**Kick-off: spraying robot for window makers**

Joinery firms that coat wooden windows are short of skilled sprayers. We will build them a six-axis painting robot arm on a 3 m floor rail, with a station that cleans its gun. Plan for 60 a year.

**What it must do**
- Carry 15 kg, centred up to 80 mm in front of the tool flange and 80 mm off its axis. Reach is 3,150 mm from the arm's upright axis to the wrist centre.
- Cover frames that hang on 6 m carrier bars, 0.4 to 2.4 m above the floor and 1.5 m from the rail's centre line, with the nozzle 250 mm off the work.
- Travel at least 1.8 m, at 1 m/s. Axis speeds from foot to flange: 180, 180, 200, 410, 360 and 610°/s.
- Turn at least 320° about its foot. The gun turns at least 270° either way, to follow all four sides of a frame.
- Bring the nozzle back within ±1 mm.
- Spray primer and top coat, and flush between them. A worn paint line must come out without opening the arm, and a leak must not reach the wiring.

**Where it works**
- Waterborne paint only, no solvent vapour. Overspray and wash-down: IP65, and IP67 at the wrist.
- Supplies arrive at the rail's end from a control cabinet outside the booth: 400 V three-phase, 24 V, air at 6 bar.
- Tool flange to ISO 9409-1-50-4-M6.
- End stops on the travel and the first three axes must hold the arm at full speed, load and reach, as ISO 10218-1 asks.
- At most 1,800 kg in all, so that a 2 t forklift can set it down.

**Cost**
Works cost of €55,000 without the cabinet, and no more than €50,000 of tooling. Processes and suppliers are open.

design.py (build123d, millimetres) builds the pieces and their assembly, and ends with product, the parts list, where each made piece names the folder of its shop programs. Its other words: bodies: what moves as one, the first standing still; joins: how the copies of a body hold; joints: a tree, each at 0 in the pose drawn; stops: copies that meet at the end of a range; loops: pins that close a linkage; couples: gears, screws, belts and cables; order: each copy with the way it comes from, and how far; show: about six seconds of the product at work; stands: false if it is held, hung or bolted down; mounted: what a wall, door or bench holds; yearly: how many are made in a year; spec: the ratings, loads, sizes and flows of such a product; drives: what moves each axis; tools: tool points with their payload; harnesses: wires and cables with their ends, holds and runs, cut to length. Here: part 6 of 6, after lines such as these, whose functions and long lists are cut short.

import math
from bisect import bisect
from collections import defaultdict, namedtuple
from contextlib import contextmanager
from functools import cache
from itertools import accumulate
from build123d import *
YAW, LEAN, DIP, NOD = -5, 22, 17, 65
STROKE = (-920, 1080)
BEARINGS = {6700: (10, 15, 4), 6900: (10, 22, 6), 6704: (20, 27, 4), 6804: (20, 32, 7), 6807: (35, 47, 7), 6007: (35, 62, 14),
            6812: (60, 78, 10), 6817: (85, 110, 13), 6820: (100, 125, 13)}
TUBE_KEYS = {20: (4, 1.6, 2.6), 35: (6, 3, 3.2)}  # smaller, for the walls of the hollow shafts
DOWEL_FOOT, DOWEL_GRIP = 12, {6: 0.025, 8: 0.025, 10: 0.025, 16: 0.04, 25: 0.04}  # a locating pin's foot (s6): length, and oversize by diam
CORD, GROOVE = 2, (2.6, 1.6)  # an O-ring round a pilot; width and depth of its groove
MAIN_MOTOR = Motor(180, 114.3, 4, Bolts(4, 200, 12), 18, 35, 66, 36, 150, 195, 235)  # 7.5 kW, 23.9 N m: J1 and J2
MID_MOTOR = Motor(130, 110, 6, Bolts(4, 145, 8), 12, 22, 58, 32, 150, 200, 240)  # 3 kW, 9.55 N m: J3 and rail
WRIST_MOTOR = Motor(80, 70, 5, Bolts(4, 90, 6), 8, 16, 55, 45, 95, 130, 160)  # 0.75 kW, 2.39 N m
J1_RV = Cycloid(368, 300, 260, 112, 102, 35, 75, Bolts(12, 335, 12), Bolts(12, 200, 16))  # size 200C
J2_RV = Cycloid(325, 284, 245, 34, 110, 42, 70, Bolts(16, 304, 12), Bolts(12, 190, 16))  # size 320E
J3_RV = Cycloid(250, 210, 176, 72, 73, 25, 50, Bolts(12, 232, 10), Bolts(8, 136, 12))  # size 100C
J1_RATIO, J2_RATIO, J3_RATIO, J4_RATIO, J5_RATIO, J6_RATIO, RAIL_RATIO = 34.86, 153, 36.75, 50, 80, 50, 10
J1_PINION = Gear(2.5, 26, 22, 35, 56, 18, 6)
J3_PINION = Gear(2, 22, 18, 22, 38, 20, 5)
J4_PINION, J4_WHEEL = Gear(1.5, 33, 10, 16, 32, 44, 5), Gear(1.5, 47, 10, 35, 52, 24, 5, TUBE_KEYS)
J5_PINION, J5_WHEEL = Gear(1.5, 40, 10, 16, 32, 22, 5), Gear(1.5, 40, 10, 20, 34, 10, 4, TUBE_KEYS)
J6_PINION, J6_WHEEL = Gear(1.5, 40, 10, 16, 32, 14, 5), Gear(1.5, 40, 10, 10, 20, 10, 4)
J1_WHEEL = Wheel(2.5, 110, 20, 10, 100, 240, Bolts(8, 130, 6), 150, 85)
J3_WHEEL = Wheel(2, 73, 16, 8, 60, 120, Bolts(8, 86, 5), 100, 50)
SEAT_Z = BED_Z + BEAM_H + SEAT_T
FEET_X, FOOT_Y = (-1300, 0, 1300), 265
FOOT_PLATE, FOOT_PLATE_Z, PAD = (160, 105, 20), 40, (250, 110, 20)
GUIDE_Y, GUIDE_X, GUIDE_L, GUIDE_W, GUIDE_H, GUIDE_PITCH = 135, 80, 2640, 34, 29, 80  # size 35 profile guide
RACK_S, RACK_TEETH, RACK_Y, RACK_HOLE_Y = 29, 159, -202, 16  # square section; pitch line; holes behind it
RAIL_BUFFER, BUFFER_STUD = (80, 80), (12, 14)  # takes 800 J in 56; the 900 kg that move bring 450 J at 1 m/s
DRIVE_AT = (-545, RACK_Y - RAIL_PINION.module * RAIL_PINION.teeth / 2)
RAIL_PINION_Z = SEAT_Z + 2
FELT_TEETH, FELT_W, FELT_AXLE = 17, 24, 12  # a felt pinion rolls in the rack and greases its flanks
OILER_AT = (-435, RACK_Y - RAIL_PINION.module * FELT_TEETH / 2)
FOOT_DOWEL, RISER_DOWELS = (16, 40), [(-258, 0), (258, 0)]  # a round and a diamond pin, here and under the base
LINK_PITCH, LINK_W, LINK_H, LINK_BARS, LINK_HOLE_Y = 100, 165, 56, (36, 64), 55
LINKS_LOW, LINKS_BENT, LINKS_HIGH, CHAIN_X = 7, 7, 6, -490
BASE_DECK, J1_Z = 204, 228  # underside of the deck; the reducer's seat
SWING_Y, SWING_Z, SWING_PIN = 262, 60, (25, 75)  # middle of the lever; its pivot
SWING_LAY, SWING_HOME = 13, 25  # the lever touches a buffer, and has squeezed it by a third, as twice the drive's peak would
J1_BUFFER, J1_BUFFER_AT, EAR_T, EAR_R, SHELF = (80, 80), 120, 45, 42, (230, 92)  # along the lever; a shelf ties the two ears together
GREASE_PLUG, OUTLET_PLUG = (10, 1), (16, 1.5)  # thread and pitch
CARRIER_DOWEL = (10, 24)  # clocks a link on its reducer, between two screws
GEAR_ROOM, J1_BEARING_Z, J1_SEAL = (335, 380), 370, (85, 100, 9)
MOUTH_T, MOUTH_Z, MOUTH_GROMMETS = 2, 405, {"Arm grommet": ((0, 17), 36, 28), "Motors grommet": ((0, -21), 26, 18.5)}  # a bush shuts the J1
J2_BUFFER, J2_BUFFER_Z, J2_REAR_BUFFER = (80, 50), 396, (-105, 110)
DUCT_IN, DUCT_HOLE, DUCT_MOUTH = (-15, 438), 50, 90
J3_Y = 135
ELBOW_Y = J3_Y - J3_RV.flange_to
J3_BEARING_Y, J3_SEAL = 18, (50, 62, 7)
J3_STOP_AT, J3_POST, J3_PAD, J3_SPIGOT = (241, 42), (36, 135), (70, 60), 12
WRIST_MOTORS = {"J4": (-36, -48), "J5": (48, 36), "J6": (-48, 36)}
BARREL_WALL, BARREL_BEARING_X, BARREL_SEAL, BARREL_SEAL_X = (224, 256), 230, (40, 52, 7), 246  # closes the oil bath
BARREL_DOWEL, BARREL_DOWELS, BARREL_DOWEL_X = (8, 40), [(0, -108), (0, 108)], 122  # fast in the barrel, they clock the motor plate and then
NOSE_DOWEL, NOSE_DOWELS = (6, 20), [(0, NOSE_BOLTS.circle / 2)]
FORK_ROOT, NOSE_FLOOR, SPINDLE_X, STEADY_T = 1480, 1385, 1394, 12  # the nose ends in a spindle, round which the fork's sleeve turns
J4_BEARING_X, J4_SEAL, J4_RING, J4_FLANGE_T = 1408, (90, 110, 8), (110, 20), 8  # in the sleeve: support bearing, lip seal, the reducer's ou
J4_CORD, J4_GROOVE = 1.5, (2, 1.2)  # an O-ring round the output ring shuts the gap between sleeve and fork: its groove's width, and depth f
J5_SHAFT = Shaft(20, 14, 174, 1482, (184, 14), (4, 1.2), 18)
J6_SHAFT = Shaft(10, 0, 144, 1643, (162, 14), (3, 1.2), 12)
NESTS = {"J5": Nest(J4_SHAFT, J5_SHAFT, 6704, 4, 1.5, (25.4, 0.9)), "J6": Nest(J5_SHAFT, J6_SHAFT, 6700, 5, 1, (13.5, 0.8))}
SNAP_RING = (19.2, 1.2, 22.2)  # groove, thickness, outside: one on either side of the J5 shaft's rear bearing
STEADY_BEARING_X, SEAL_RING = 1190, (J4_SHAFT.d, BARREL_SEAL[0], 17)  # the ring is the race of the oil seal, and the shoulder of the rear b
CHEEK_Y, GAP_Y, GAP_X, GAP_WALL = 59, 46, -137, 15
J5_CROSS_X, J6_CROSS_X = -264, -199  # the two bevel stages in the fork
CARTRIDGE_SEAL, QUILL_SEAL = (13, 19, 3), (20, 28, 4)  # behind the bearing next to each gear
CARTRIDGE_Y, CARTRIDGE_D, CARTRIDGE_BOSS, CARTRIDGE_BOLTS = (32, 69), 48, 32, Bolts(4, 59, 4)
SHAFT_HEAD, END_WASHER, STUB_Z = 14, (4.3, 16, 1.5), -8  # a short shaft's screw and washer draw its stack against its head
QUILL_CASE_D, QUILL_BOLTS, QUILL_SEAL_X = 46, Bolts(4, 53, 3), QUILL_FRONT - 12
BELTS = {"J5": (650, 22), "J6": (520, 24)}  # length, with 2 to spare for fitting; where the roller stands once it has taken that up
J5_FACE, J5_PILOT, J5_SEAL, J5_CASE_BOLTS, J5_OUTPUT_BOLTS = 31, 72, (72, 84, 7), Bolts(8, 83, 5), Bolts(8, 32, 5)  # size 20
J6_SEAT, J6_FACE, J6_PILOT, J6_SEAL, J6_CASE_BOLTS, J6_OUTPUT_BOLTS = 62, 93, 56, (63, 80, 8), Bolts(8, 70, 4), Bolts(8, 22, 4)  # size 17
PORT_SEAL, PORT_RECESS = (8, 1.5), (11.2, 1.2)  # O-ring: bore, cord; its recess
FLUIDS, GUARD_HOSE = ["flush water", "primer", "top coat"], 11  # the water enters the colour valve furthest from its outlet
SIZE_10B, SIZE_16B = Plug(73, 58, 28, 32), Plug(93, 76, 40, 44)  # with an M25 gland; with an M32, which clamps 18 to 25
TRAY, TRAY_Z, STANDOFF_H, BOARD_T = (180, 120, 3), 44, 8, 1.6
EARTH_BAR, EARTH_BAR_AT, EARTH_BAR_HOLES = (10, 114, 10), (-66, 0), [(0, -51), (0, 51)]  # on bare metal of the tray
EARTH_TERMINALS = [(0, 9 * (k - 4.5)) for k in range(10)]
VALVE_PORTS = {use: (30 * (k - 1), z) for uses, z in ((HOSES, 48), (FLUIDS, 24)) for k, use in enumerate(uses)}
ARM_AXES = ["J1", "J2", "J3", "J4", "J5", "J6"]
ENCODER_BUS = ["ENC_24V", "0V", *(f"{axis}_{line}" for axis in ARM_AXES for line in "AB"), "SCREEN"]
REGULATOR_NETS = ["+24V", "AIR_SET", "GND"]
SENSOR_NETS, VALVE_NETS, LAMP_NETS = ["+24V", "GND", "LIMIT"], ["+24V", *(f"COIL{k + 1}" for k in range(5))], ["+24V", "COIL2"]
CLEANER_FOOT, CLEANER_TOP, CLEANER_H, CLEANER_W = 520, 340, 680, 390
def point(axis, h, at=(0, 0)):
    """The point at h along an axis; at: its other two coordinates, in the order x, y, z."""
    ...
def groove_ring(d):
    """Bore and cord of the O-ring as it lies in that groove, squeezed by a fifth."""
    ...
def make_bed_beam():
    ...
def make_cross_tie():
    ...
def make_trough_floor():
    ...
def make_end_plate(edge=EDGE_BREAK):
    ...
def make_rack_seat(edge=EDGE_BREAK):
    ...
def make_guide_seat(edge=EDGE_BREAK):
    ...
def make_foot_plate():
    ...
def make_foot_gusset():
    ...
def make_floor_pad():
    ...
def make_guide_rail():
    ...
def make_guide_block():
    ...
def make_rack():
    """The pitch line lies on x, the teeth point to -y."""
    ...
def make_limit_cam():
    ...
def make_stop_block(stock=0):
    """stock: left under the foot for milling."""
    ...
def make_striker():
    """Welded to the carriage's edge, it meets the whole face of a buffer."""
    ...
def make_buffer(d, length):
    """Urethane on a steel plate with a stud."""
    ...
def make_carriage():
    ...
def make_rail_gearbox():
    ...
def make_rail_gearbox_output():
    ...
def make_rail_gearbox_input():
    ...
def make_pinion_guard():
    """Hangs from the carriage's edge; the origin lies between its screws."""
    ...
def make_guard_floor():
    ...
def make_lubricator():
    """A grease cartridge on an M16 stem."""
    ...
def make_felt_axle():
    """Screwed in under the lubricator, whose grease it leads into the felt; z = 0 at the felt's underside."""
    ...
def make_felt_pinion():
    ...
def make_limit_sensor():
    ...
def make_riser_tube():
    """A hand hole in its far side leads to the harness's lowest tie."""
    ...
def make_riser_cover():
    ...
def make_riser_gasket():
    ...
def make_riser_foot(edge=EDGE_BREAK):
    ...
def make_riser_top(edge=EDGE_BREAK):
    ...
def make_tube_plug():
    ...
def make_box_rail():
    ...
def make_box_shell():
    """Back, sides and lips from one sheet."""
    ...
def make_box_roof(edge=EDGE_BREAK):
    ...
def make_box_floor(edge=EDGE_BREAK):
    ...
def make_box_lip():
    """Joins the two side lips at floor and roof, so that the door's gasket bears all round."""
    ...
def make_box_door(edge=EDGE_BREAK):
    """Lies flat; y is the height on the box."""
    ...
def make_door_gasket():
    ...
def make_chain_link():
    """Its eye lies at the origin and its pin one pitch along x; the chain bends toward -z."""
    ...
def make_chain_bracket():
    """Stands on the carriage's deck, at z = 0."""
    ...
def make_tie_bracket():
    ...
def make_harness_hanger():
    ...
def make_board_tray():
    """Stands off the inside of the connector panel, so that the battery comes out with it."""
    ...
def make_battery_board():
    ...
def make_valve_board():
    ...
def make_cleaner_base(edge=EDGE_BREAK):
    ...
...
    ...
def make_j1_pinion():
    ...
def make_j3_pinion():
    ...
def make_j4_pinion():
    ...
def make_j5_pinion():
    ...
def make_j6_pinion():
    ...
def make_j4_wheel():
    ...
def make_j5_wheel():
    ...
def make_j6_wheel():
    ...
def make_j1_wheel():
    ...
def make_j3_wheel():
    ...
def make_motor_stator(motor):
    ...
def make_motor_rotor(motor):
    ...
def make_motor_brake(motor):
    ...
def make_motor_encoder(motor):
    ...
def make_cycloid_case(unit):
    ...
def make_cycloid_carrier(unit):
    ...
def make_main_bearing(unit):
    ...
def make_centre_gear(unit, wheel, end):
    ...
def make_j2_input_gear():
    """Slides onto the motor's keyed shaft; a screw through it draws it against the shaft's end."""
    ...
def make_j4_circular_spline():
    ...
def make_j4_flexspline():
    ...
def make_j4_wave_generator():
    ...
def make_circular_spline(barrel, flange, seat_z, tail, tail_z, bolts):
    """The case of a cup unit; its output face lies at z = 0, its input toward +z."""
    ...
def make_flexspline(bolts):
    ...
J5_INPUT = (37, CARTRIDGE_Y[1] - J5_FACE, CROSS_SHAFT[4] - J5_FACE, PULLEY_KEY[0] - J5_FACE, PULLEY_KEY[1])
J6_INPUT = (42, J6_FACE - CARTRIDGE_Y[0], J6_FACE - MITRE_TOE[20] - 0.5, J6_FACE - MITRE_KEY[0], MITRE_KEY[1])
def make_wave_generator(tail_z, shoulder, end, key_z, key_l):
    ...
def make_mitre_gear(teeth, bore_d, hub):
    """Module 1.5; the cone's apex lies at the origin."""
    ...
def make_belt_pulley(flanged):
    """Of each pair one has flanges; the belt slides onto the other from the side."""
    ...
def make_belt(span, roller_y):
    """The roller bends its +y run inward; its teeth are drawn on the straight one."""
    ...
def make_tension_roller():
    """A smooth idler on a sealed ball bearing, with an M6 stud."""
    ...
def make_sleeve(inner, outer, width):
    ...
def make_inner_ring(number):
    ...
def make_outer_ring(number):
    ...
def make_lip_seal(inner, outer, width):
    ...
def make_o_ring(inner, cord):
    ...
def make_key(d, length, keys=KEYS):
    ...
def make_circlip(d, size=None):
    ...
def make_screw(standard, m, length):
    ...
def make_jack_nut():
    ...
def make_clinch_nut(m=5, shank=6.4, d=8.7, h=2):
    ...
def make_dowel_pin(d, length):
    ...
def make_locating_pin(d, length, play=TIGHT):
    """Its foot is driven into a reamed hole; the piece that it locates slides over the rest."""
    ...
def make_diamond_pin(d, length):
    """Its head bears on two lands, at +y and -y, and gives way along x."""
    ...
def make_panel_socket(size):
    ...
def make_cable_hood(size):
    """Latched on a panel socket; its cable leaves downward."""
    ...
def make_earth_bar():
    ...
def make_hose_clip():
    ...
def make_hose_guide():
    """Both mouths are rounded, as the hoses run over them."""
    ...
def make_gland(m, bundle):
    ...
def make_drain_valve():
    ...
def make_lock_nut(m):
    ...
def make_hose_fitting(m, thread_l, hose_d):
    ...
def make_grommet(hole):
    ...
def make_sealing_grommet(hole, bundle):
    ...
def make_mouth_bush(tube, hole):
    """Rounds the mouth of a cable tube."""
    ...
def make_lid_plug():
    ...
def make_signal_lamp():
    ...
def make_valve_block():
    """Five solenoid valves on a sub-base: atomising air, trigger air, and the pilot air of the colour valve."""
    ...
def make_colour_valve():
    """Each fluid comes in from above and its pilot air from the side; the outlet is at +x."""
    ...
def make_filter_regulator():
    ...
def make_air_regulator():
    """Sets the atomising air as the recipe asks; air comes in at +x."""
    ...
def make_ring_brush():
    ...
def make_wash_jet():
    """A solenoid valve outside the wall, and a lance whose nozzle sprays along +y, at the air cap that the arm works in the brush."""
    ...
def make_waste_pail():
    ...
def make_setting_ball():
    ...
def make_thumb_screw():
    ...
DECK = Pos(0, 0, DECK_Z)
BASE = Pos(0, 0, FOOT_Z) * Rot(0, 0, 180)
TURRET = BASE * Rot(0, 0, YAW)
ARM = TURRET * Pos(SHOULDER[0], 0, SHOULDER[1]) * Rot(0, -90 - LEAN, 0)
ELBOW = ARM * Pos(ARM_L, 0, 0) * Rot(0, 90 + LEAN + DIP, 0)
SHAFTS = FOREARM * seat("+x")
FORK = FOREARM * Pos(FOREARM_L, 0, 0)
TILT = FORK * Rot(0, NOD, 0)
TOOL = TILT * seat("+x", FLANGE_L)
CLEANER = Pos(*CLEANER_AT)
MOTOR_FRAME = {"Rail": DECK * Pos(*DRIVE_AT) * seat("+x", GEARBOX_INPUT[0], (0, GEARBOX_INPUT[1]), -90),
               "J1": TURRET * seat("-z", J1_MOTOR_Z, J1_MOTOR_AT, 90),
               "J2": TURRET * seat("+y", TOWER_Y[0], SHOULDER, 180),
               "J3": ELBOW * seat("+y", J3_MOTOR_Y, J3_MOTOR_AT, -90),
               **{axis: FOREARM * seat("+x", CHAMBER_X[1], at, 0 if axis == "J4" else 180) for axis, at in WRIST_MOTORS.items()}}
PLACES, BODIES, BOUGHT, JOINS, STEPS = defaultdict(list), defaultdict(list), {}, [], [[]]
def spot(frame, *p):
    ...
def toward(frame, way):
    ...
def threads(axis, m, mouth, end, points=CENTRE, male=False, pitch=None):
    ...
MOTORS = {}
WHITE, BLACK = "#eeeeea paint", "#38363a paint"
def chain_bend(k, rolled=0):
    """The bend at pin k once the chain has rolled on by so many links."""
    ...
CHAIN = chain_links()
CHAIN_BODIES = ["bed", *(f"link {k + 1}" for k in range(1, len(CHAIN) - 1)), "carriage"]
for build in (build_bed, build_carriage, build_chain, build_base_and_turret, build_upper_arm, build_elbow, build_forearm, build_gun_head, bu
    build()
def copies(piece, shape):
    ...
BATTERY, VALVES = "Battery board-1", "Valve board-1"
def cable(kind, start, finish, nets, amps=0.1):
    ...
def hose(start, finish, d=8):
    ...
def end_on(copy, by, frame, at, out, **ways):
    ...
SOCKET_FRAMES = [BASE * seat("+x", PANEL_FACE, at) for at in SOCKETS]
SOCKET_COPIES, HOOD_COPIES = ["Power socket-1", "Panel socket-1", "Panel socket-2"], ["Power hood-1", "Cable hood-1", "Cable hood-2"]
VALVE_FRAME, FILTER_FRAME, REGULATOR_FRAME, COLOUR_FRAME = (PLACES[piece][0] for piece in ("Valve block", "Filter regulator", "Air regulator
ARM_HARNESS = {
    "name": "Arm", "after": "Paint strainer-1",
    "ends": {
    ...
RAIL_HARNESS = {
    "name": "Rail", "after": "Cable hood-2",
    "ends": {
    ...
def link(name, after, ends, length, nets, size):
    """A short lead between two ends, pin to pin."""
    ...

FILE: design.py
HARNESSES = [
    ARM_HARNESS, RAIL_HARNESS,
    {"name": "Encoder link", "after": SOCKET_COPIES[2], "runs": [["a", 145, spot(BASE, 248, 12, 118), "b"]], "cables": [cable("14x0.14 screened cable, twisted pairs", "a", "b", ENCODER_BUS, 0.2)],
     "ends": {"a": {"board": BATTERY, "ref": "J7"}, "b": {**end_on(SOCKET_COPIES[2], "spring", SOCKET_FRAMES[2], (0, 0, -14), "-z", row="+x"), "pitch": 3}}},
    {"name": "Screen earth", "after": SOCKET_COPIES[2], "runs": [["a", 85, "b"]], "wires": [["SCREEN>PE", "a.1", "b.1", "1.5 mm2 flex black", 0]],
     "ends": {"a": {"board": BATTERY, "ref": "J8"}, "b": end_on("Earth bar-1", "screw", PLACES["Earth bar"][0], (*EARTH_TERMINALS[0], EARTH_BAR[2]), "+z")}},
    link("Valve lead", "Valve block-1", [{"board": VALVES, "ref": "J3"}, end_on("Valve block-1", "lead", VALVE_FRAME, (0, 50, 40), "+y")], 145, VALVE_NETS, "AWG22"),
    link("Lamp lead", "Valve block-1", [{"board": VALVES, "ref": "J4"}, end_on("Signal lamp-1", "lead", PLACES["Signal lamp"][0], (0, 0, -20), "-z")], 200, LAMP_NETS, "AWG22"),
    {"name": "Air link", "after": "Filter regulator-1", "runs": [["a", 225, "b"]], "cables": [hose("a", "b")],
     "ends": {"a": end_on("Filter regulator-1", "fitting", FILTER_FRAME, (25, 0, 40), "+x"), "b": end_on("Valve block-1", "fitting", VALVE_FRAME, (35, -30, 40), "+x")}},
    {"name": "Atomising link", "after": "Air regulator-1", "runs": [["a", 250, "b"]], "cables": [hose("a", "b")],
     "ends": {"a": end_on("Valve block-1", "fitting", VALVE_FRAME, (-35, *VALVE_PORTS["atomising air"]), "-x"), "b": end_on("Air regulator-1", "fitting", REGULATOR_FRAME, (25, 0, 40), "+x")}},
    link("Regulator lead", "Air regulator-1", [{"board": VALVES, "ref": "J5", "keyed": "label"}, end_on("Air regulator-1", "lead", REGULATOR_FRAME, (0, 75, 36), "+y")], 175, REGULATOR_NETS, "AWG24"),
    *({"name": name, "runs": [["a", 705, "b"]], "cables": [line],
       "ends": {"a": {"by": "open", "at": spot(CLEANER, x, CLEANER_W, 10), "out": [0, -1, 0]}, "b": end_on("Wash jet-1", by, PLACES["Wash jet"][0], at, out)}}
      for name, line, x, by, at, out in (("Wash water", hose("a", "b"), 280, "fitting", (0, 0, 45), "+z"), ("Wash lead", cable("2x0.25 cable", "a", "b", ["WASH", "GND"]), 300, "screw", (40, -14, 24), "-y"))),
]

if __name__ == "__main__":
    assembly = Compound(children=[
        *copies("Bed beam", make_bed_beam()),  # Bed beam
        *copies("Cross tie", make_cross_tie()),  # Cross tie
        *copies("Trough floor", make_trough_floor()),  # Trough floor
        *copies("End plate", make_end_plate()),  # End plate
        *copies("Rack seat", make_rack_seat()),  # Rack seat
        *copies("Guide seat", make_guide_seat()),  # Guide seat
        *copies("Foot plate", make_foot_plate()),  # Foot plate
        *copies("Foot gusset", make_foot_gusset()),  # Foot gusset
        *copies("Floor pad", make_floor_pad()),  # Floor pad
        *copies("Rack", make_rack()),  # Rack
        *copies("Limit cam", make_limit_cam()),  # Limit cam
        *copies("Stop block", make_stop_block()),  # Stop block
        *copies("Tie bracket", make_tie_bracket()),  # Tie bracket
        *copies("Carriage", make_carriage()),  # Carriage
        *copies("Striker", make_striker()),  # Striker
        *copies("Rail pinion", make_rail_pinion()),  # Rail pinion
        *copies("Pinion guard", make_pinion_guard()),  # Pinion guard
        *copies("Guard floor", make_guard_floor()),  # Guard floor
        *copies("Harness hanger", make_harness_hanger()),  # Harness hanger
        *copies("Riser foot", make_riser_foot()),  # Riser foot
        *copies("Riser tube", make_riser_tube()),  # Riser tube
        *copies("Riser top", make_riser_top()),  # Riser top
        *copies("Box rail", make_box_rail()),  # Box rail
        *copies("Chain bracket", make_chain_bracket()),  # Chain bracket
        *copies("Turret", make_turret()),  # Turret
        *copies("J1 mouth bush", make_j1_mouth_bush()),  # J1 mouth bush
        *copies("J1 wheel", make_j1_wheel()),  # J1 wheel
        *copies("Base", make_base()),  # Base
        *copies("J1 cable tube", make_j1_cable_tube()),  # J1 cable tube
        *copies("Stop lever", make_stop_lever()),  # Stop lever
        *copies("Stop bridge", make_stop_bridge()),  # Stop bridge
        *copies("Crush tube", make_crush_tube()),  # Crush tube
        *copies("J1 pinion", make_j1_pinion()),  # J1 pinion
        *copies("Upper arm", make_upper_arm()),  # Upper arm
        *copies("J3 cable tube", make_j3_cable_tube()),  # J3 cable tube
        *copies("Cable guide", make_cable_guide()),  # Cable guide
        *copies("Elbow housing", make_elbow_housing()),  # Elbow housing
        *copies("Elbow mouth bush", make_elbow_mouth_bush()),  # Elbow mouth bush
        *copies("J3 wheel", make_j3_wheel()),  # J3 wheel
        *copies("J3 pinion", make_j3_pinion()),  # J3 pinion
        *copies("Stop foot", make_stop_foot()),  # Stop foot
        *copies("Stop post", make_stop_post()),  # Stop post
        *copies("Gear barrel", make_gear_barrel()),  # Gear barrel
        *copies("J4 shaft", make_j4_shaft()),  # J4 shaft
        *copies("J4 wheel", make_j4_wheel()),  # J4 wheel
        *copies("J5 shaft", make_j5_shaft()),  # J5 shaft
        *copies("J5 wheel", make_j5_wheel()),  # J5 wheel
        *copies("J6 shaft", make_j6_shaft()),  # J6 shaft
        *copies("J6 wheel", make_j6_wheel()),  # J6 wheel
        *copies("J5 steady", make_j5_steady()),  # J5 steady
        *copies("J5 spacer", make_j5_spacer()),  # J5 spacer
        *copies("J6 steady", make_j6_steady()),  # J6 steady
        *copies("J6 spacer", make_j6_spacer()),  # J6 spacer
        *copies("Forearm", make_forearm()),  # Forearm
        *copies("Shaft steady", make_shaft_steady()),  # Shaft steady
        *copies("Motor plate", make_motor_plate()),  # Motor plate
        *copies("J4 pinion", make_j4_pinion()),  # J4 pinion
        *copies("J5 pinion", make_j5_pinion()),  # J5 pinion
        *copies("J6 pinion", make_j6_pinion()),  # J6 pinion
        *copies("Wrist fork", make_wrist_fork()),  # Wrist fork
        *copies("J5 quill", make_j5_quill()),  # J5 quill
        *copies("Quill case", make_quill_case()),  # Quill case
        *copies("J6 stub", make_j6_stub()),  # J6 stub
        *copies("Bearing cartridge", make_bearing_cartridge()),  # Bearing cartridge
        *copies("Spacer sleeve", make_spacer_sleeve()),  # Spacer sleeve
        *copies("Cartridge cap", make_cartridge_cap()),  # Cartridge cap
        *copies("Tilt body", make_tilt_body()),  # Tilt body
        *copies("Tool flange", make_tool_flange()),  # Tool flange
        *copies("Cross shaft", make_cross_shaft()),  # Cross shaft
        *copies("J4 sleeve", make_j4_sleeve()),  # J4 sleeve
        *copies("Forearm nose", make_forearm_nose()),  # Forearm nose
        *copies("Seal race", make_seal_race()),  # Seal race
        *copies("Tension arm", make_tension_arm()),  # Tension arm
        *copies("Belt gasket", make_belt_gasket()),  # Belt gasket
        *copies("Wrist cover", make_wrist_cover()),  # Wrist cover
        *copies("Hatch gasket", make_hatch_gasket()),  # Hatch gasket
        *copies("Fork hatch", make_fork_hatch()),  # Fork hatch
        *copies("Gun stem", make_gun_stem()),  # Gun stem
        *copies("Gun manifold", make_gun_manifold()),  # Gun manifold
        *copies("Box shell", make_box_shell()),  # Box shell
        *copies("Box floor", make_box_floor()),  # Box floor
        *copies("Box roof", make_box_roof()),  # Box roof
        *copies("Valve board", make_valve_board()),  # Valve board
        *copies("Riser gasket", make_riser_gasket()),  # Riser gasket
        *copies("Riser cover", make_riser_cover()),  # Riser cover
        *copies("Panel gasket", make_panel_gasket()),  # Panel gasket
        *copies("Connector panel", make_connector_panel()),  # Connector panel
        *copies("Board tray", make_board_tray()),  # Board tray
        *copies("Battery board", make_battery_board()),  # Battery board
        *copies("Guide lid", make_guide_lid()),  # Guide lid
        *copies("Arm gasket", make_arm_gasket()),  # Arm gasket
        *copies("Arm cover", make_arm_cover()),  # Arm cover
        *copies("Elbow cap", make_elbow_cap()),  # Elbow cap
        *copies("Cover gasket", make_cover_gasket()),  # Cover gasket
        *copies("Motor cover", make_motor_cover()),  # Motor cover
        *copies("Box lip", make_box_lip()),  # Box lip
        *copies("Door gasket", make_door_gasket()),  # Door gasket
        *copies("Box door", make_box_door()),  # Box door
        *copies("Cleaner base", make_cleaner_base()),  # Cleaner base
        *copies("Cleaner wall", make_cleaner_wall()),  # Cleaner wall
        *copies("Cleaner hood", make_cleaner_hood()),  # Cleaner hood
        *copies("Cleaner back", make_cleaner_back()),  # Cleaner back
        *copies("Cleaner side", make_cleaner_side()),  # Cleaner side
        *copies("Cleaner chute", make_cleaner_chute()),  # Cleaner chute
        *copies("Jack nut", make_jack_nut()),  # Jack nut
        *copies("Guide rail", make_guide_rail()),  # Guide rail
        *copies("Guide block", make_guide_block()),  # Guide block
        *copies("Rail buffer", make_buffer(*RAIL_BUFFER)),  # Rail buffer
        *copies("Earth stud", make_screw("ISO4017", 6, 10)),  # Earth stud
        *copies("Drain valve", make_drain_valve()),  # Drain valve
        *copies("Limit sensor", make_limit_sensor()),  # Limit sensor
        *copies("Lubricator", make_lubricator()),  # Lubricator
        *copies("Felt axle", make_felt_axle()),  # Felt axle
        *copies("Felt pinion", make_felt_pinion()),  # Felt pinion
        *copies("Rail gearbox", make_rail_gearbox()),  # Rail gearbox
        *copies("Rail gearbox output", make_rail_gearbox_output()),  # Rail gearbox output
        *copies("Rail gearbox input", make_rail_gearbox_input()),  # Rail gearbox input
        *copies("Medium motor stator", make_motor_stator(MID_MOTOR)),  # Medium motor stator
        *copies("Medium motor rotor", make_motor_rotor(MID_MOTOR)),  # Medium motor rotor
        *copies("Medium motor brake", make_motor_brake(MID_MOTOR)),  # Medium motor brake
        *copies("Medium motor encoder", make_motor_encoder(MID_MOTOR)),  # Medium motor encoder
        *copies("Colour valve", make_colour_valve()),  # Colour valve
        *copies("Dowel 16x40", make_locating_pin(16, 40)),  # Dowel 16x40
        *copies("Diamond dowel 16x40", make_diamond_pin(*FOOT_DOWEL)),  # Diamond dowel 16x40
        *copies("Riser gland", make_gland(20, GUARD_HOSE)),  # Riser gland
        *copies("Tube plug", make_tube_plug()),  # Tube plug
        *copies("Chain link", make_chain_link()),  # Chain link
        *copies("Lip seal 85x100x9", make_lip_seal(85, 100, 9)),  # Lip seal 85x100x9
        *copies("Bearing 6820 inner ring", make_inner_ring(6820)),  # Bearing 6820 inner ring
        *copies("Bearing 6820 outer ring", make_outer_ring(6820)),  # Bearing 6820 outer ring
        *copies("J1 reducer case", make_cycloid_case(J1_RV)),  # J1 reducer case
        *copies("J1 reducer carrier", make_cycloid_carrier(J1_RV)),  # J1 reducer carrier
        *copies("J1 main bearing", make_main_bearing(J1_RV)),  # J1 main bearing
        *copies("J1 centre gear", make_centre_gear(J1_RV, J1_WHEEL, J1_BEARING_Z + BEARINGS[6820][2] - J1_Z)),  # J1 centre gear
        *copies("Lip seal 260x280x9", make_lip_seal(260, 280, 9)),  # Lip seal 260x280x9
        *copies("J1 O ring", make_o_ring(J1_RV.pilot - 5.4, 3)),  # J1 O ring
        *copies("O ring 128", make_o_ring(128, 3)),  # O ring 128
        *copies("Dowel 10x24", make_diamond_pin(*CARRIER_DOWEL)),  # Dowel 10x24
        *copies("Arm grommet", make_sealing_grommet(*MOUTH_GROMMETS["Arm grommet"][1:])),  # Arm grommet
        *copies("Motors grommet", make_sealing_grommet(*MOUTH_GROMMETS["Motors grommet"][1:])),  # Motors grommet
        *copies("Base buffer", make_buffer(*J1_BUFFER)),  # Base buffer
        *copies("Stop pin", make_dowel_pin(SWING_PIN[0] + DOWEL_GRIP[SWING_PIN[0]], SWING_PIN[1])),  # Stop pin
        *copies("Outlet plug", make_screw("ISO4026", OUTLET_PLUG[0], 8)),  # Outlet plug
        *copies("Grease plug", make_screw("ISO4026", GREASE_PLUG[0], 8)),  # Grease plug
        *copies("O ring 114", make_o_ring(114, 2)),  # O ring 114
        *copies("Main motor stator", make_motor_stator(MAIN_MOTOR)),  # Main motor stator
        *copies("Main motor rotor", make_motor_rotor(MAIN_MOTOR)),  # Main motor rotor
        *copies("Main motor brake", make_motor_brake(MAIN_MOTOR)),  # Main motor brake
        *copies("Main motor encoder", make_motor_encoder(MAIN_MOTOR)),  # Main motor encoder
        *copies("Shoulder buffer", make_buffer(*J2_BUFFER)),  # Shoulder buffer
        *copies("J2 reducer case", make_cycloid_case(J2_RV)),  # J2 reducer case
        *copies("J2 reducer carrier", make_cycloid_carrier(J2_RV)),  # J2 reducer carrier
        *copies("J2 main bearing", make_main_bearing(J2_RV)),  # J2 main bearing
        *copies("Lip seal 245x265x9", make_lip_seal(245, 265, 9)),  # Lip seal 245x265x9
        *copies("J2 O ring", make_o_ring(J2_RV.pilot - 5.4, 3)),  # J2 O ring
        *copies("O ring 50", make_o_ring(50, 3)),  # O ring 50
        *copies("J2 input gear", make_j2_input_gear()),  # J2 input gear
        *copies("J3 mouth bush", make_mouth_bush(J3_WHEEL.tube, 40.5)),  # J3 mouth bush
        *copies("Grommet", make_grommet(DUCT_HOLE)),  # Grommet
        *copies("Shoulder grommet", make_grommet(DUCT_MOUTH)),  # Shoulder grommet
        *copies("Lip seal 50x62x7", make_lip_seal(50, 62, 7)),  # Lip seal 50x62x7
        *copies("Bearing 6812 inner ring", make_inner_ring(6812)),  # Bearing 6812 inner ring
        *copies("Bearing 6812 outer ring", make_outer_ring(6812)),  # Bearing 6812 outer ring
        *copies("J3 reducer case", make_cycloid_case(J3_RV)),  # J3 reducer case
        *copies("J3 reducer carrier", make_cycloid_carrier(J3_RV)),  # J3 reducer carrier
        *copies("J3 main bearing", make_main_bearing(J3_RV)),  # J3 main bearing
        *copies("J3 centre gear", make_centre_gear(J3_RV, J3_WHEEL, J3_Y - J3_BEARING_Y)),  # J3 centre gear
        *copies("Lip seal 176x196x9", make_lip_seal(176, 196, 9)),  # Lip seal 176x196x9
        *copies("J3 O ring", make_o_ring(J3_RV.pilot - 5.4, 3)),  # J3 O ring
        *copies("O ring 88", make_o_ring(88, 3)),  # O ring 88
        *copies("O ring 110", make_o_ring(110, 2)),  # O ring 110
        *copies("Elbow gland", make_gland(32, 18)),  # Elbow gland
        *copies("Stop pad", make_sleeve(J3_POST[0], *J3_PAD)),  # Stop pad
        *copies("Dowel 6x20", make_locating_pin(*NOSE_DOWEL)),  # Dowel 6x20
        *copies("Dowel 8x40", make_locating_pin(8, 40)),  # Dowel 8x40
        *copies("Diamond dowel 8x40", make_diamond_pin(*BARREL_DOWEL)),  # Diamond dowel 8x40
        *copies("Lip seal 40x52x7", make_lip_seal(40, 52, 7)),  # Lip seal 40x52x7
        *copies("Bearing 6007 inner ring", make_inner_ring(6007)),  # Bearing 6007 inner ring
        *copies("Bearing 6007 outer ring", make_outer_ring(6007)),  # Bearing 6007 outer ring
        *copies("Circlip 62", make_circlip(62)),  # Circlip 62
        *copies("Seal ring", make_sleeve(*SEAL_RING)),  # Seal ring
        *copies("Bearing 6807 inner ring", make_inner_ring(6807)),  # Bearing 6807 inner ring
        *copies("Bearing 6807 outer ring", make_outer_ring(6807)),  # Bearing 6807 outer ring
        *copies("Key 6x28", make_key(35, 28, TUBE_KEYS)),  # Key 6x28
        *copies("Bearing 6704 inner ring", make_inner_ring(6704)),  # Bearing 6704 inner ring
        *copies("Bearing 6704 outer ring", make_outer_ring(6704)),  # Bearing 6704 outer ring
        *copies("Lip seal 20x27x4", make_lip_seal(20, 27, 4)),  # Lip seal 20x27x4
        *copies("J5 steady O ring", make_o_ring(*steady_ring(NESTS["J5"]))),  # J5 steady O ring
        *copies("J6 steady O ring", make_o_ring(*steady_ring(NESTS["J6"]))),  # J6 steady O ring
        *copies("Snap ring", make_circlip(J5_SHAFT.d, SNAP_RING)),  # Snap ring
        *copies("Key 4x14", make_key(20, 14, TUBE_KEYS)),  # Key 4x14
        *copies("Bearing 6700 inner ring", make_inner_ring(6700)),  # Bearing 6700 inner ring
        *copies("Bearing 6700 outer ring", make_outer_ring(6700)),  # Bearing 6700 outer ring
        *copies("Lip seal 10x15x3", make_lip_seal(10, 15, 3)),  # Lip seal 10x15x3
        *copies("Key 3x14", make_key(10, 14)),  # Key 3x14
        *copies("O ring 116", make_o_ring(116, 2)),  # O ring 116
        *copies("Hose clip", make_hose_clip()),  # Hose clip
        *copies("Hose guide", make_hose_guide()),  # Hose guide
        *copies("O ring 190", make_o_ring(190, 2)),  # O ring 190
        *copies("Bearing 6900 inner ring", make_inner_ring(6900)),  # Bearing 6900 inner ring
        *copies("Bearing 6900 outer ring", make_outer_ring(6900)),  # Bearing 6900 outer ring
        *copies("Circlip 22", make_circlip(22)),  # Circlip 22
        *copies("O ring 70", make_o_ring(70, 2)),  # O ring 70
        *copies("Wrist motor stator", make_motor_stator(WRIST_MOTOR)),  # Wrist motor stator
        *copies("Wrist motor rotor", make_motor_rotor(WRIST_MOTOR)),  # Wrist motor rotor
        *copies("Wrist motor brake", make_motor_brake(WRIST_MOTOR)),  # Wrist motor brake
        *copies("Wrist motor encoder", make_motor_encoder(WRIST_MOTOR)),  # Wrist motor encoder
        *copies("O ring 100", make_o_ring(100, 2)),  # O ring 100
        *copies("O ring 42", make_o_ring(*groove_ring(QUILL_CASE_D))),  # O ring 42
        *copies("O ring 44", make_o_ring(*groove_ring(CARTRIDGE_D))),  # O ring 44
        *copies("O ring 32", make_o_ring(CARTRIDGE_BOSS, CORD)),  # O ring 32
        *copies("J4 O ring", make_o_ring(J4_RING[0], J4_CORD)),  # J4 O ring
        *copies("Bearing 6804 inner ring", make_inner_ring(6804)),  # Bearing 6804 inner ring
        *copies("Bearing 6804 outer ring", make_outer_ring(6804)),  # Bearing 6804 outer ring
        *copies("Lip seal 20x28x4", make_lip_seal(*QUILL_SEAL)),  # Lip seal 20x28x4
        *copies("Lip seal 13x19x3", make_lip_seal(*CARTRIDGE_SEAL)),  # Lip seal 13x19x3
        *copies("Shim 20", make_sleeve(20.1, 23.5, 1)),  # Shim 20
        *copies("Key 4x12", make_key(20, 12, TUBE_KEYS)),  # Key 4x12
        *copies("Mitre gear 28T bore 20", make_mitre_gear(28, 20, 36)),  # Mitre gear 28T bore 20
        *copies("Circlip 20", make_circlip(20)),  # Circlip 20
        *copies("Mitre gear 20T bore 10", make_mitre_gear(20, 10, 24)),  # Mitre gear 20T bore 10
        *copies("Shim 10", make_sleeve(10.1, 13.5, 1)),  # Shim 10
        *copies("End washer", make_sleeve(*END_WASHER)),  # End washer
        *copies("Lip seal 72x84x7", make_lip_seal(72, 84, 7)),  # Lip seal 72x84x7
        *copies("J5 circular spline", make_circular_spline(J5_PILOT, 93, (CHEEK_Y - J5_FACE, CHEEK_Y + 7 - J5_FACE), 60, 37, J5_CASE_BOLTS)),  # J5 circular spline
        *copies("J5 flexspline", make_flexspline(J5_OUTPUT_BOLTS)),  # J5 flexspline
        *copies("J5 wave generator", make_wave_generator(*J5_INPUT)),  # J5 wave generator
        *copies("Lip seal 40x47x4", make_lip_seal(40, 47, 4)),  # Lip seal 40x47x4
        *copies("J6 circular spline", make_circular_spline(62, 79, (J6_FACE - J6_SEAT - 8, J6_FACE - J6_SEAT), J6_PILOT, 42, J6_CASE_BOLTS)),  # J6 circular spline
        *copies("J6 flexspline", make_flexspline(J6_OUTPUT_BOLTS)),  # J6 flexspline
        *copies("J6 wave generator", make_wave_generator(*J6_INPUT)),  # J6 wave generator
        *copies("Lip seal 63x80x8", make_lip_seal(63, 80, 8)),  # Lip seal 63x80x8
        *copies("Key 3x10", make_key(10, 10)),  # Key 3x10
        *copies("Plain pulley", make_belt_pulley(False)),  # Plain pulley
        *copies("J4 circular spline", make_j4_circular_spline()),  # J4 circular spline
        *copies("J4 flexspline", make_j4_flexspline()),  # J4 flexspline
        *copies("J4 wave generator", make_j4_wave_generator()),  # J4 wave generator
        *copies("Bearing 6817 inner ring", make_inner_ring(6817)),  # Bearing 6817 inner ring
        *copies("Bearing 6817 outer ring", make_outer_ring(6817)),  # Bearing 6817 outer ring
        *copies("Lip seal 90x110x8", make_lip_seal(90, 110, 8)),  # Lip seal 90x110x8
        *copies("Mitre gear 28T bore 10", make_mitre_gear(28, 10, 36)),  # Mitre gear 28T bore 10
        *copies("Belt pulley", make_belt_pulley(True)),  # Belt pulley
        *copies("J5 belt", make_belt(-J5_CROSS_X, BELTS["J5"][1])),  # J5 belt
        *copies("Tension roller", make_tension_roller()),  # Tension roller
        *copies("J6 belt", make_belt(-J6_CROSS_X, BELTS["J6"][1])),  # J6 belt
        *copies("Dowel pin", make_dowel_pin(6, 16)),  # Dowel pin
        *copies("Hose fitting 8", make_hose_fitting(10, 8, 8)),  # Hose fitting 8
        *copies("Hose fitting 6", make_hose_fitting(10, 8, 6)),  # Hose fitting 6
        *copies("Port O ring", make_o_ring(*PORT_SEAL)),  # Port O ring
        *copies("Spray gun", make_spray_gun()),  # Spray gun
        *copies("Air cap", make_air_cap()),  # Air cap

        *copies("Paint regulator", make_paint_regulator()),  # Paint regulator
        *copies("Paint strainer", make_paint_strainer()),  # Paint strainer
        *copies("Clinch nut", make_clinch_nut()),  # Clinch nut
        *copies("Earth nut", make_clinch_nut(6, 8.7, 11, 4)),  # Earth nut
        *copies("Box gland", make_gland(25, 13)),  # Box gland
        *copies("Lock nut M20", make_lock_nut(20)),  # Lock nut M20
        *copies("Lock nut M25", make_lock_nut(25)),  # Lock nut M25
        *copies("Hose gland", make_gland(40, 19)),  # Hose gland
        *copies("Lock nut M40", make_lock_nut(40)),  # Lock nut M40
        *copies("Signal lamp", make_signal_lamp()),  # Signal lamp
        *copies("Standoff", make_sleeve(3, 4.2, STANDOFF_H)),  # Standoff
        *copies("Valve block", make_valve_block()),  # Valve block
        *copies("Filter regulator", make_filter_regulator()),  # Filter regulator
        *copies("Air regulator", make_air_regulator()),  # Air regulator
        *copies("Earth bar", make_earth_bar()),  # Earth bar
        *copies("Power socket", make_panel_socket(SIZE_16B)),  # Power socket
        *copies("Panel socket", make_panel_socket(SIZE_10B)),  # Panel socket
        *copies("Bulkhead union 8", make_hose_fitting(14, 18, 8)),  # Bulkhead union 8
        *copies("Lock nut M14", make_lock_nut(14)),  # Lock nut M14
        *copies("Bulkhead union 6", make_hose_fitting(12, 18, 6)),  # Bulkhead union 6
        *copies("Lock nut M12", make_lock_nut(12)),  # Lock nut M12
        *copies("Power hood", make_cable_hood(SIZE_16B)),  # Power hood
        *copies("Cable hood", make_cable_hood(SIZE_10B)),  # Cable hood
        *copies("Lid plug", make_lid_plug()),  # Lid plug
        *copies("Waste pail", make_waste_pail()),  # Waste pail
        *copies("Setting ball", make_setting_ball()),  # Setting ball
        *copies("Thumb screw", make_thumb_screw()),  # Thumb screw
        *copies("Wash jet", make_wash_jet()),  # Wash jet
        *copies("Ring brush", make_ring_brush()),  # Ring brush
        *copies("Button screw M3x6", make_screw("ISO7380", 3, 6)),  # Button screw M3x6
        *copies("Button screw M4x10", make_screw("ISO7380", 4, 10)),  # Button screw M4x10
        *copies("Button screw M5x10", make_screw("ISO7380", 5, 10)),  # Button screw M5x10
        *copies("Button screw M5x12", make_screw("ISO7380", 5, 12)),  # Button screw M5x12
        *copies("Button screw M6x10", make_screw("ISO7380", 6, 10)),  # Button screw M6x10
        *copies("Button screw M6x12", make_screw("ISO7380", 6, 12)),  # Button screw M6x12
        *copies("Button screw M6x16", make_screw("ISO7380", 6, 16)),  # Button screw M6x16
        *copies("Button screw A2 M5x12", make_screw("ISO7380", 5, 12)),  # Button screw A2 M5x12
        *copies("Button screw A2 M6x10", make_screw("ISO7380", 6, 10)),  # Button screw A2 M6x10
        *copies("Cap screw M3x10", make_screw("ISO4762", 3, 10)),  # Cap screw M3x10
        *copies("Cap screw M4x12", make_screw("ISO4762", 4, 12)),  # Cap screw M4x12
        *copies("Cap screw M4x16", make_screw("ISO4762", 4, 16)),  # Cap screw M4x16
        *copies("Cap screw M4x40", make_screw("ISO4762", 4, 40)),  # Cap screw M4x40
        *copies("Cap screw M4x60", make_screw("ISO4762", 4, 60)),  # Cap screw M4x60
        *copies("Cap screw M5x12", make_screw("ISO4762", 5, 12)),  # Cap screw M5x12
        *copies("Cap screw M5x16", make_screw("ISO4762", 5, 16)),  # Cap screw M5x16
        *copies("Cap screw M5x30", make_screw("ISO4762", 5, 30)),  # Cap screw M5x30
        *copies("Cap screw M6x16", make_screw("ISO4762", 6, 16)),  # Cap screw M6x16
        *copies("Cap screw M6x20", make_screw("ISO4762", 6, 20)),  # Cap screw M6x20
        *copies("Cap screw M6x30", make_screw("ISO4762", 6, 30)),  # Cap screw M6x30
        *copies("Cap screw M8x12", make_screw("ISO4762", 8, 12)),  # Cap screw M8x12
        *copies("Cap screw M8x20", make_screw("ISO4762", 8, 20)),  # Cap screw M8x20
        *copies("Cap screw M8x30", make_screw("ISO4762", 8, 30)),  # Cap screw M8x30
        *copies("Cap screw M8x45", make_screw("ISO4762", 8, 45)),  # Cap screw M8x45
        *copies("Cap screw M8x100", make_screw("ISO4762", 8, 100)),  # Cap screw M8x100
        *copies("Cap screw M10x25", make_screw("ISO4762", 10, 25)),  # Cap screw M10x25
        *copies("Cap screw M10x40", make_screw("ISO4762", 10, 40)),  # Cap screw M10x40
        *copies("Cap screw M12x30", make_screw("ISO4762", 12, 30)),  # Cap screw M12x30
        *copies("Cap screw M12x45", make_screw("ISO4762", 12, 45)),  # Cap screw M12x45
        *copies("Cap screw M12x50", make_screw("ISO4762", 12, 50)),  # Cap screw M12x50
        *copies("Cap screw M12x55", make_screw("ISO4762", 12, 55)),  # Cap screw M12x55
        *copies("Cap screw M12x70", make_screw("ISO4762", 12, 70)),  # Cap screw M12x70
        *copies("Cap screw M16x45", make_screw("ISO4762", 16, 45)),  # Cap screw M16x45
        *copies("Cap screw M16x50", make_screw("ISO4762", 16, 50)),  # Cap screw M16x50
        *copies("Cap screw M16x55", make_screw("ISO4762", 16, 55)),  # Cap screw M16x55
        *copies("Cap screw A2 M5x16", make_screw("ISO4762", 5, 16)),  # Cap screw A2 M5x16
        *copies("Cap screw A2 M5x20", make_screw("ISO4762", 5, 20)),  # Cap screw A2 M5x20
        *copies("Cap screw A2 M5x60", make_screw("ISO4762", 5, 60)),  # Cap screw A2 M5x60
        *copies("Cap screw A2 M6x20", make_screw("ISO4762", 6, 20)),  # Cap screw A2 M6x20
        *copies("Cap screw A2 M6x60", make_screw("ISO4762", 6, 60)),  # Cap screw A2 M6x60
        *copies("Cap screw A2 M8x80", make_screw("ISO4762", 8, 80)),  # Cap screw A2 M8x80
        *copies("Hexagon bolt M20x70", make_screw("ISO4017", 20, 70)),  # Hexagon bolt M20x70
        *copies("Set screw M4x4", make_screw("ISO4026", 4, 4)),  # Set screw M4x4
        *copies("Set screw M5x5", make_screw("ISO4026", 5, 5)),  # Set screw M5x5
        *copies("Set screw M5x6", make_screw("ISO4026", 5, 6)),  # Set screw M5x6
        *copies("Set screw M6x8", make_screw("ISO4026", 6, 8)),  # Set screw M6x8
        *copies("Set screw M8x10", make_screw("ISO4026", 8, 10)),  # Set screw M8x10
    ])

# ================================================================ Product
MADE = {
    ("mild steel S235", WHITE): "Bed beam, Cross tie, Trough floor, End plate, Rack seat, Guide seat, Foot plate, Foot gusset, Floor pad, Carriage, Chain bracket",
    ("mild steel S235", BLACK): "Riser foot, Riser tube, Riser top, Riser cover, Box rail, Connector panel, Board tray",
    ("mild steel S235", "blackened steel"): "Limit cam",
    ("structural steel S355", "zinc steel"): "Tie bracket, Harness hanger, Tension arm",
    ("structural steel S355", WHITE): "Pinion guard, Guard floor, Stop block, Striker, Stop post, Stop foot, Crush tube",
    ("structural steel S355", BLACK): "Stop lever, Stop bridge",
    ("stainless steel 304", "stainless steel"): "Cleaner base, Cleaner side, Cleaner back, Cleaner hood, Cleaner wall, Cleaner chute",
    ("FR4", "green plastic"): "Battery board, Valve board",
    ("steel DC01", WHITE): "Box shell, Box roof, Box floor, Box lip, Box door",
    ("steel C45", "steel"): "Rack, J1 cable tube, J3 cable tube, J4 shaft, Cross shaft, Spacer sleeve, Quill case",
    ("alloy steel 42CrMo4", "steel"): "J5 shaft, J6 shaft, J5 quill, J6 stub",
    ("stainless steel 420", "stainless steel"): "Seal race",
    ("steel C45", WHITE): "J4 sleeve",
    ("steel C45", "nickel"): "Tool flange, Bearing cartridge",  # they get wet, and a lip seal runs on each
    ("case-hardening steel 16MnCr5", "steel"): "Rail pinion, J1 pinion, J1 wheel, J3 pinion, J3 wheel, J4 pinion, J4 wheel, J5 pinion, J5 wheel, J6 pinion, J6 wheel",
    ("ductile iron", BLACK): "Base",
    ("ductile iron", WHITE): "Turret, Upper arm",
    ("aluminium A356", WHITE): "Cable guide, Elbow housing, Motor cover, Gear barrel, Forearm, Wrist fork, Tilt body",
    ("aluminium 6061-T6", WHITE): "Elbow cap, Motor plate, Forearm nose, Cartridge cap, J1 mouth bush, Elbow mouth bush",
    ("aluminium 6061-T6", "aluminium"): "Shaft steady, Gun stem",
    ("aluminium 6061-T6", "nickel"): "Gun manifold",  # plated inside too, against waterborne paint
    ("aluminium 5052-H32", WHITE): "Guide lid, Fork hatch, Arm cover",
    ("aluminium 6063-T6", "aluminium"): "J5 spacer, J6 spacer",
    ("acetal (POM)", "white plastic"): "J5 steady, J6 steady",
    ("PA12", "#eeeeea plastic"): "Wrist cover",
    ("rubber NBR", "black rubber"): "Cover gasket, Hatch gasket, Arm gasket",
    ("foam", "#d0d0cc plastic"): "Belt gasket, Panel gasket, Riser gasket, Door gasket",
}
PIECES = {name: {"folder": name.lower().replace(" ", "_"), "material": material, "finish": finish} for (material, finish), names in MADE.items() for name in names.split(", ")}
PIECES["Foot plate"]["threads"] = threads("z", 20, FOOT_PLATE[2], 0)


def hinge(name, on, moves, frame, way="+z", h=0, **more):
    return {"name": name, "type": "hinge", "on": on, "moves": moves, "at": spot(frame, point(way[1], h)), "axis": toward(frame, way), **more}


def couple(follows, drive, ratio, follower, driver, **more):
    return {"follows": follows, "drive": drive, "ratio": ratio, "between": [follower, driver], **more}


def spur_couple(axis, wheel, pinion):
    return couple(f"{axis} rotor", f"{axis} input", -wheel.teeth / pinion.teeth, f"{axis} pinion-1", f"{axis} wheel-1")


def drive(joint, rated, peak, speed, **more):
    return {"joint": joint, "by": MOTORS[joint][:2], "rated": rated, "peak": peak, "speed": speed, "brake": True, **more}


BEND = 90 + LEAN + DIP  # of the elbow, from the stretched arm
J1_SET = 90 + YAW  # of the turret, from facing the work
JOINTS = [
    {"name": "Rail", "type": "slide", "on": "bed", "moves": "carriage", "at": [0, GUIDE_Y, SEAT_Z + GUIDE_H / 2], "axis": [1, 0, 0], "range": list(STROKE)},
    hinge("J1", "carriage", "turret", BASE, h=J1_Z + J1_RV.length / 2, range=[-180 - J1_SET, 180 - J1_SET]),
    hinge("J2", "turret", "upper arm", ARM, "+y", range=[LEAN - 105, LEAN + 140]),
    hinge("J3", "upper arm", "forearm", ELBOW, "+y", ELBOW_Y, range=[-135 - BEND, 155 - BEND]),
    hinge("J4", "forearm", "fork", SHAFTS, h=FORK_ROOT - 13, range=[-360, 360]),
    hinge("J5", "fork", "tilt body", FORK, "+y", range=[-145 - NOD, 145 - NOD]),  # past 125 degrees the controller keeps the gun turned away from the fork
    hinge("J6", "tilt body", "flange", TILT, "+x", J6_FACE - 11, range=[-360, 360]),
    hinge("J1 stop", "carriage", "stop lever", BASE * SWING, "+y", range=[-SWING_HOME, SWING_HOME], slack=True),
    hinge("Rail pinion", "carriage", "Rail pinion", DECK * Pos(*DRIVE_AT)),
    hinge("Felt pinion", "carriage", "Felt pinion", Pos(*OILER_AT, RAIL_PINION_Z), h=FELT_W / 2),
    hinge("Rail rotor", "carriage", "Rail rotor", MOTOR_FRAME["Rail"]),
    hinge("J1 input", "turret", "J1 input", TURRET, h=J1_BEARING_Z),
    hinge("J1 rotor", "turret", "J1 rotor", MOTOR_FRAME["J1"], "-z"),
    hinge("J2 rotor", "turret", "J2 rotor", MOTOR_FRAME["J2"]),
    hinge("J3 input", "forearm", "J3 input", ELBOW, "+y", J3_BEARING_Y),
    hinge("J3 rotor", "forearm", "J3 rotor", MOTOR_FRAME["J3"]),
    hinge("J4 input", "forearm", "J4 input", SHAFTS, h=BARREL_BEARING_X),
    hinge("J5 input", "fork", "J5 input", SHAFTS, h=FORK_ROOT + 15),
    hinge("J6 input", "fork", "J6 input", SHAFTS, h=J6_SHAFT.start),
    *(hinge(f"{axis} rotor", "forearm", f"{axis} rotor", MOTOR_FRAME[axis]) for axis in WRIST_MOTORS),
    hinge("J5 cross shaft", "fork", "J5 cross shaft", FORK * Pos(J5_CROSS_X, 0, 0), "+y", 50),
    hinge("J5 generator", "fork", "J5 generator", FORK, "+y", 65),
    hinge("J6 cross shaft", "fork", "J6 cross shaft", FORK * Pos(J6_CROSS_X, 0, 0), "+y", -50),
    hinge("J6 idler", "tilt body", "J6 idler", FORK, "+y", -50),  # on the J5 axis: its angle counts from the tilt body, whose mitre it drives
    hinge("J6 generator", "tilt body", "J6 generator", TILT, "+x", 50),
    hinge("chain pin 1", *CHAIN_BODIES[:2], CHAIN[1], "+y", range=[0, 35], holds_by="load"),  # the first free link lies on the trough until the chain lifts it
    # The links' own lugs stop each pin at straight and at CHAIN_TURN; they are left out
    *(hinge(f"chain pin {k}", CHAIN_BODIES[k - 1], CHAIN_BODIES[k], CHAIN[k], "+y", limp=True, range=[-10 - chain_bend(k), 35 - chain_bend(k)]) for k in range(2, len(CHAIN) - 1)),
]
COUPLES = [
    couple("Rail pinion", "Rail", math.degrees(1 / (RACK_Y - DRIVE_AT[1])), "Rail pinion-1", "Rack-1"),
    couple("Felt pinion", "Rail", math.degrees(1 / (RACK_Y - OILER_AT[1])), "Felt pinion-1", "Rack-1"),
    couple("Rail rotor", "Rail pinion", RAIL_RATIO, "Rail gearbox input-1", "Rail gearbox output-1", unit=True),
    couple("J1 input", "J1", -J1_RATIO, "J1 centre gear-1", "J1 reducer carrier-1", unit=True),
    spur_couple("J1", J1_WHEEL, J1_PINION),
    couple("J2 rotor", "J2", J2_RATIO, "J2 input gear-1", "J2 reducer carrier-1", unit=True),
    couple("J3 input", "J3", -J3_RATIO, "J3 centre gear-1", "J3 reducer carrier-1", unit=True),
    spur_couple("J3", J3_WHEEL, J3_PINION),
    couple("J4 input", "J4", -J4_RATIO, "J4 wave generator-1", "J4 flexspline-1", unit=True),
    spur_couple("J4", J4_WHEEL, J4_PINION),
    couple("J5 generator", "J5", -J5_RATIO, "J5 wave generator-1", "J5 flexspline-1", unit=True),
    {"follows": "J5 cross shaft", "drive": "J5 generator", "between": ["Belt pulley-1", "Plain pulley-2"], "belt": "J5 belt-1"},
    couple("J5 input", "J5 cross shaft", 1, "Mitre gear 28T bore 20-1", "Mitre gear 28T bore 10-1"),
    spur_couple("J5", J5_WHEEL, J5_PINION),
    couple("J6 generator", "J6", -J6_RATIO, "J6 wave generator-1", "J6 flexspline-1", unit=True),
    couple("J6 idler", "J6 generator", 1, "Mitre gear 20T bore 10-3", "Mitre gear 20T bore 10-2"),
    {"follows": "J6 cross shaft", "drive": "J6 idler", "between": ["Belt pulley-2", "Plain pulley-1"], "belt": "J6 belt-1"},
    couple("J6 input", "J6 cross shaft", 1, "Mitre gear 20T bore 10-1", "Mitre gear 20T bore 10-4"),
    spur_couple("J6", J6_WHEEL, J6_PINION),
]


def stroke(seconds, rolled, *angles):
    free = (LINKS_LOW + 2, len(CHAIN) - 2)
    pins = {f"chain pin {k}": chain_bend(k, rolled) - chain_bend(k) for k in range(1, len(CHAIN) - 1) if k not in free}
    return {"move": {"Rail": 2 * LINK_PITCH * rolled, **pins, **dict(zip(ARM_AXES, angles))}, "seconds": seconds, "steady": True}


SHOW = [stroke(0.3, -1, -18, 4, -9, 3, 13, -20), stroke(0.3, -2, -37, 8, -17, 7, 27, -39), stroke(0.3, -3, -55, 12, -26, 10, 40, -59),
        stroke(0.3, -2, -61, 7, -22, 8, 41, -65), stroke(0.3, -1, -67, 4, -19, 6, 43, -71), stroke(0.3, 0, -74, 1, -17, 4, 44, -78),
        stroke(0.3, 1, -81, 0, -16, 1, 44, -86), stroke(0.3, 2, -89, 0, -16, -1, 44, -94),
        stroke(0.45, 2, -89, -3, 7, 0, 4, -94), stroke(0.45, 2, -89, 17, 16, 4, -45, -98),
        stroke(0.35, 1, -77, 17, 15, -8, -44, -75), stroke(0.35, 0, -65, 21, 12, -18, -43, -54),
        stroke(0.35, -1, -55, 27, 5, -24, -40, -39), stroke(0.35, -2, -46, 35, -3, -27, -37, -29),
        stroke(0.45, -2, -48, 18, -10, 0, 1, -53), stroke(0.45, -2, -49, 20, -33, 12, 38, -54),
        stroke(0.4, -1, -25, 10, -16, 6, 19, -27), stroke(0.4, 0, 0, 0, 0, 0, 0, 0)]

product = {
    "name": "Rail-mounted six-axis window spraying robot",
    "yearly": 60,
    "pieces": {**PIECES, **BOUGHT},
    "bodies": dict(BODIES),
    "joins": JOINS,
    "joints": JOINTS,
    "loops": [{"between": CHAIN_BODIES[-2:], "at": spot(CHAIN[-1], 0, 0, 0), "axis": [0, 1, 0]}],
    "couples": COUPLES,
    "stops": [{"joint": "J1 stop", "at": at, "between": ["Stop lever-1", f"Base buffer-{k + 1}"]} for k, at in enumerate((-SWING_HOME, SWING_HOME))],
    # Each rating is the lesser of the reducer's and of motor x ratio x 0.8, and holds to the motor's 3,000 rpm; above that the torque falls at constant power.
    # J2: 23.9 x 153 x 0.8 = 2,925 N m to 118 degrees a second (6 kW of 7.5). Top speeds, of 5,000 rpm allowed: J1 4,425, J2 4,590, J3 4,065; of 6,000: J4 4,866, J5 4,800, J6 5,083.
    "drives": [drive("Rail", 1600, 4800, 1000), drive("J1", 1960, 4900, 180), drive("J2", 2900, 7800, 180), drive("J3", 930, 2450, 200), drive("J4", 39, 98, 410),
               drive("J5", 44, 96, 360, **{"with": "J4"}), drive("J6", 22, 44, 610, **{"with": "J5"})],  # the J6 motor turns with J4 too
    "tools": [{"on": "Tool flange-1", "at": spot(TOOL, 0, 0, 0), "payload_kg": 15}],
    "harnesses": HARNESSES,
    "order": STEPS[0],
    "show": SHOW,
    "stands": False,
    "mounted": [f"Floor pad-{k + 1}" for k in range(2 * len(FEET_X))] + ["Cleaner base-1"],  # by the site's anchors, M16 and M10
    "spec": {"grams": 1300000,  # an estimate: arm 545 kg, gun head 10, carriage with riser, drive and box 245, bed 500
             "mates": [["Tool flange-1", "PCD 50"]],
             "flows": [{"of": "water", "bar": 6, "in": spot(PLACES["Paint regulator"][0], -34, 0, 12), "out": spot(PLACES["Air cap"][0], 0, 0, 26), "bore": 1.5}]},  # waterborne paint
}
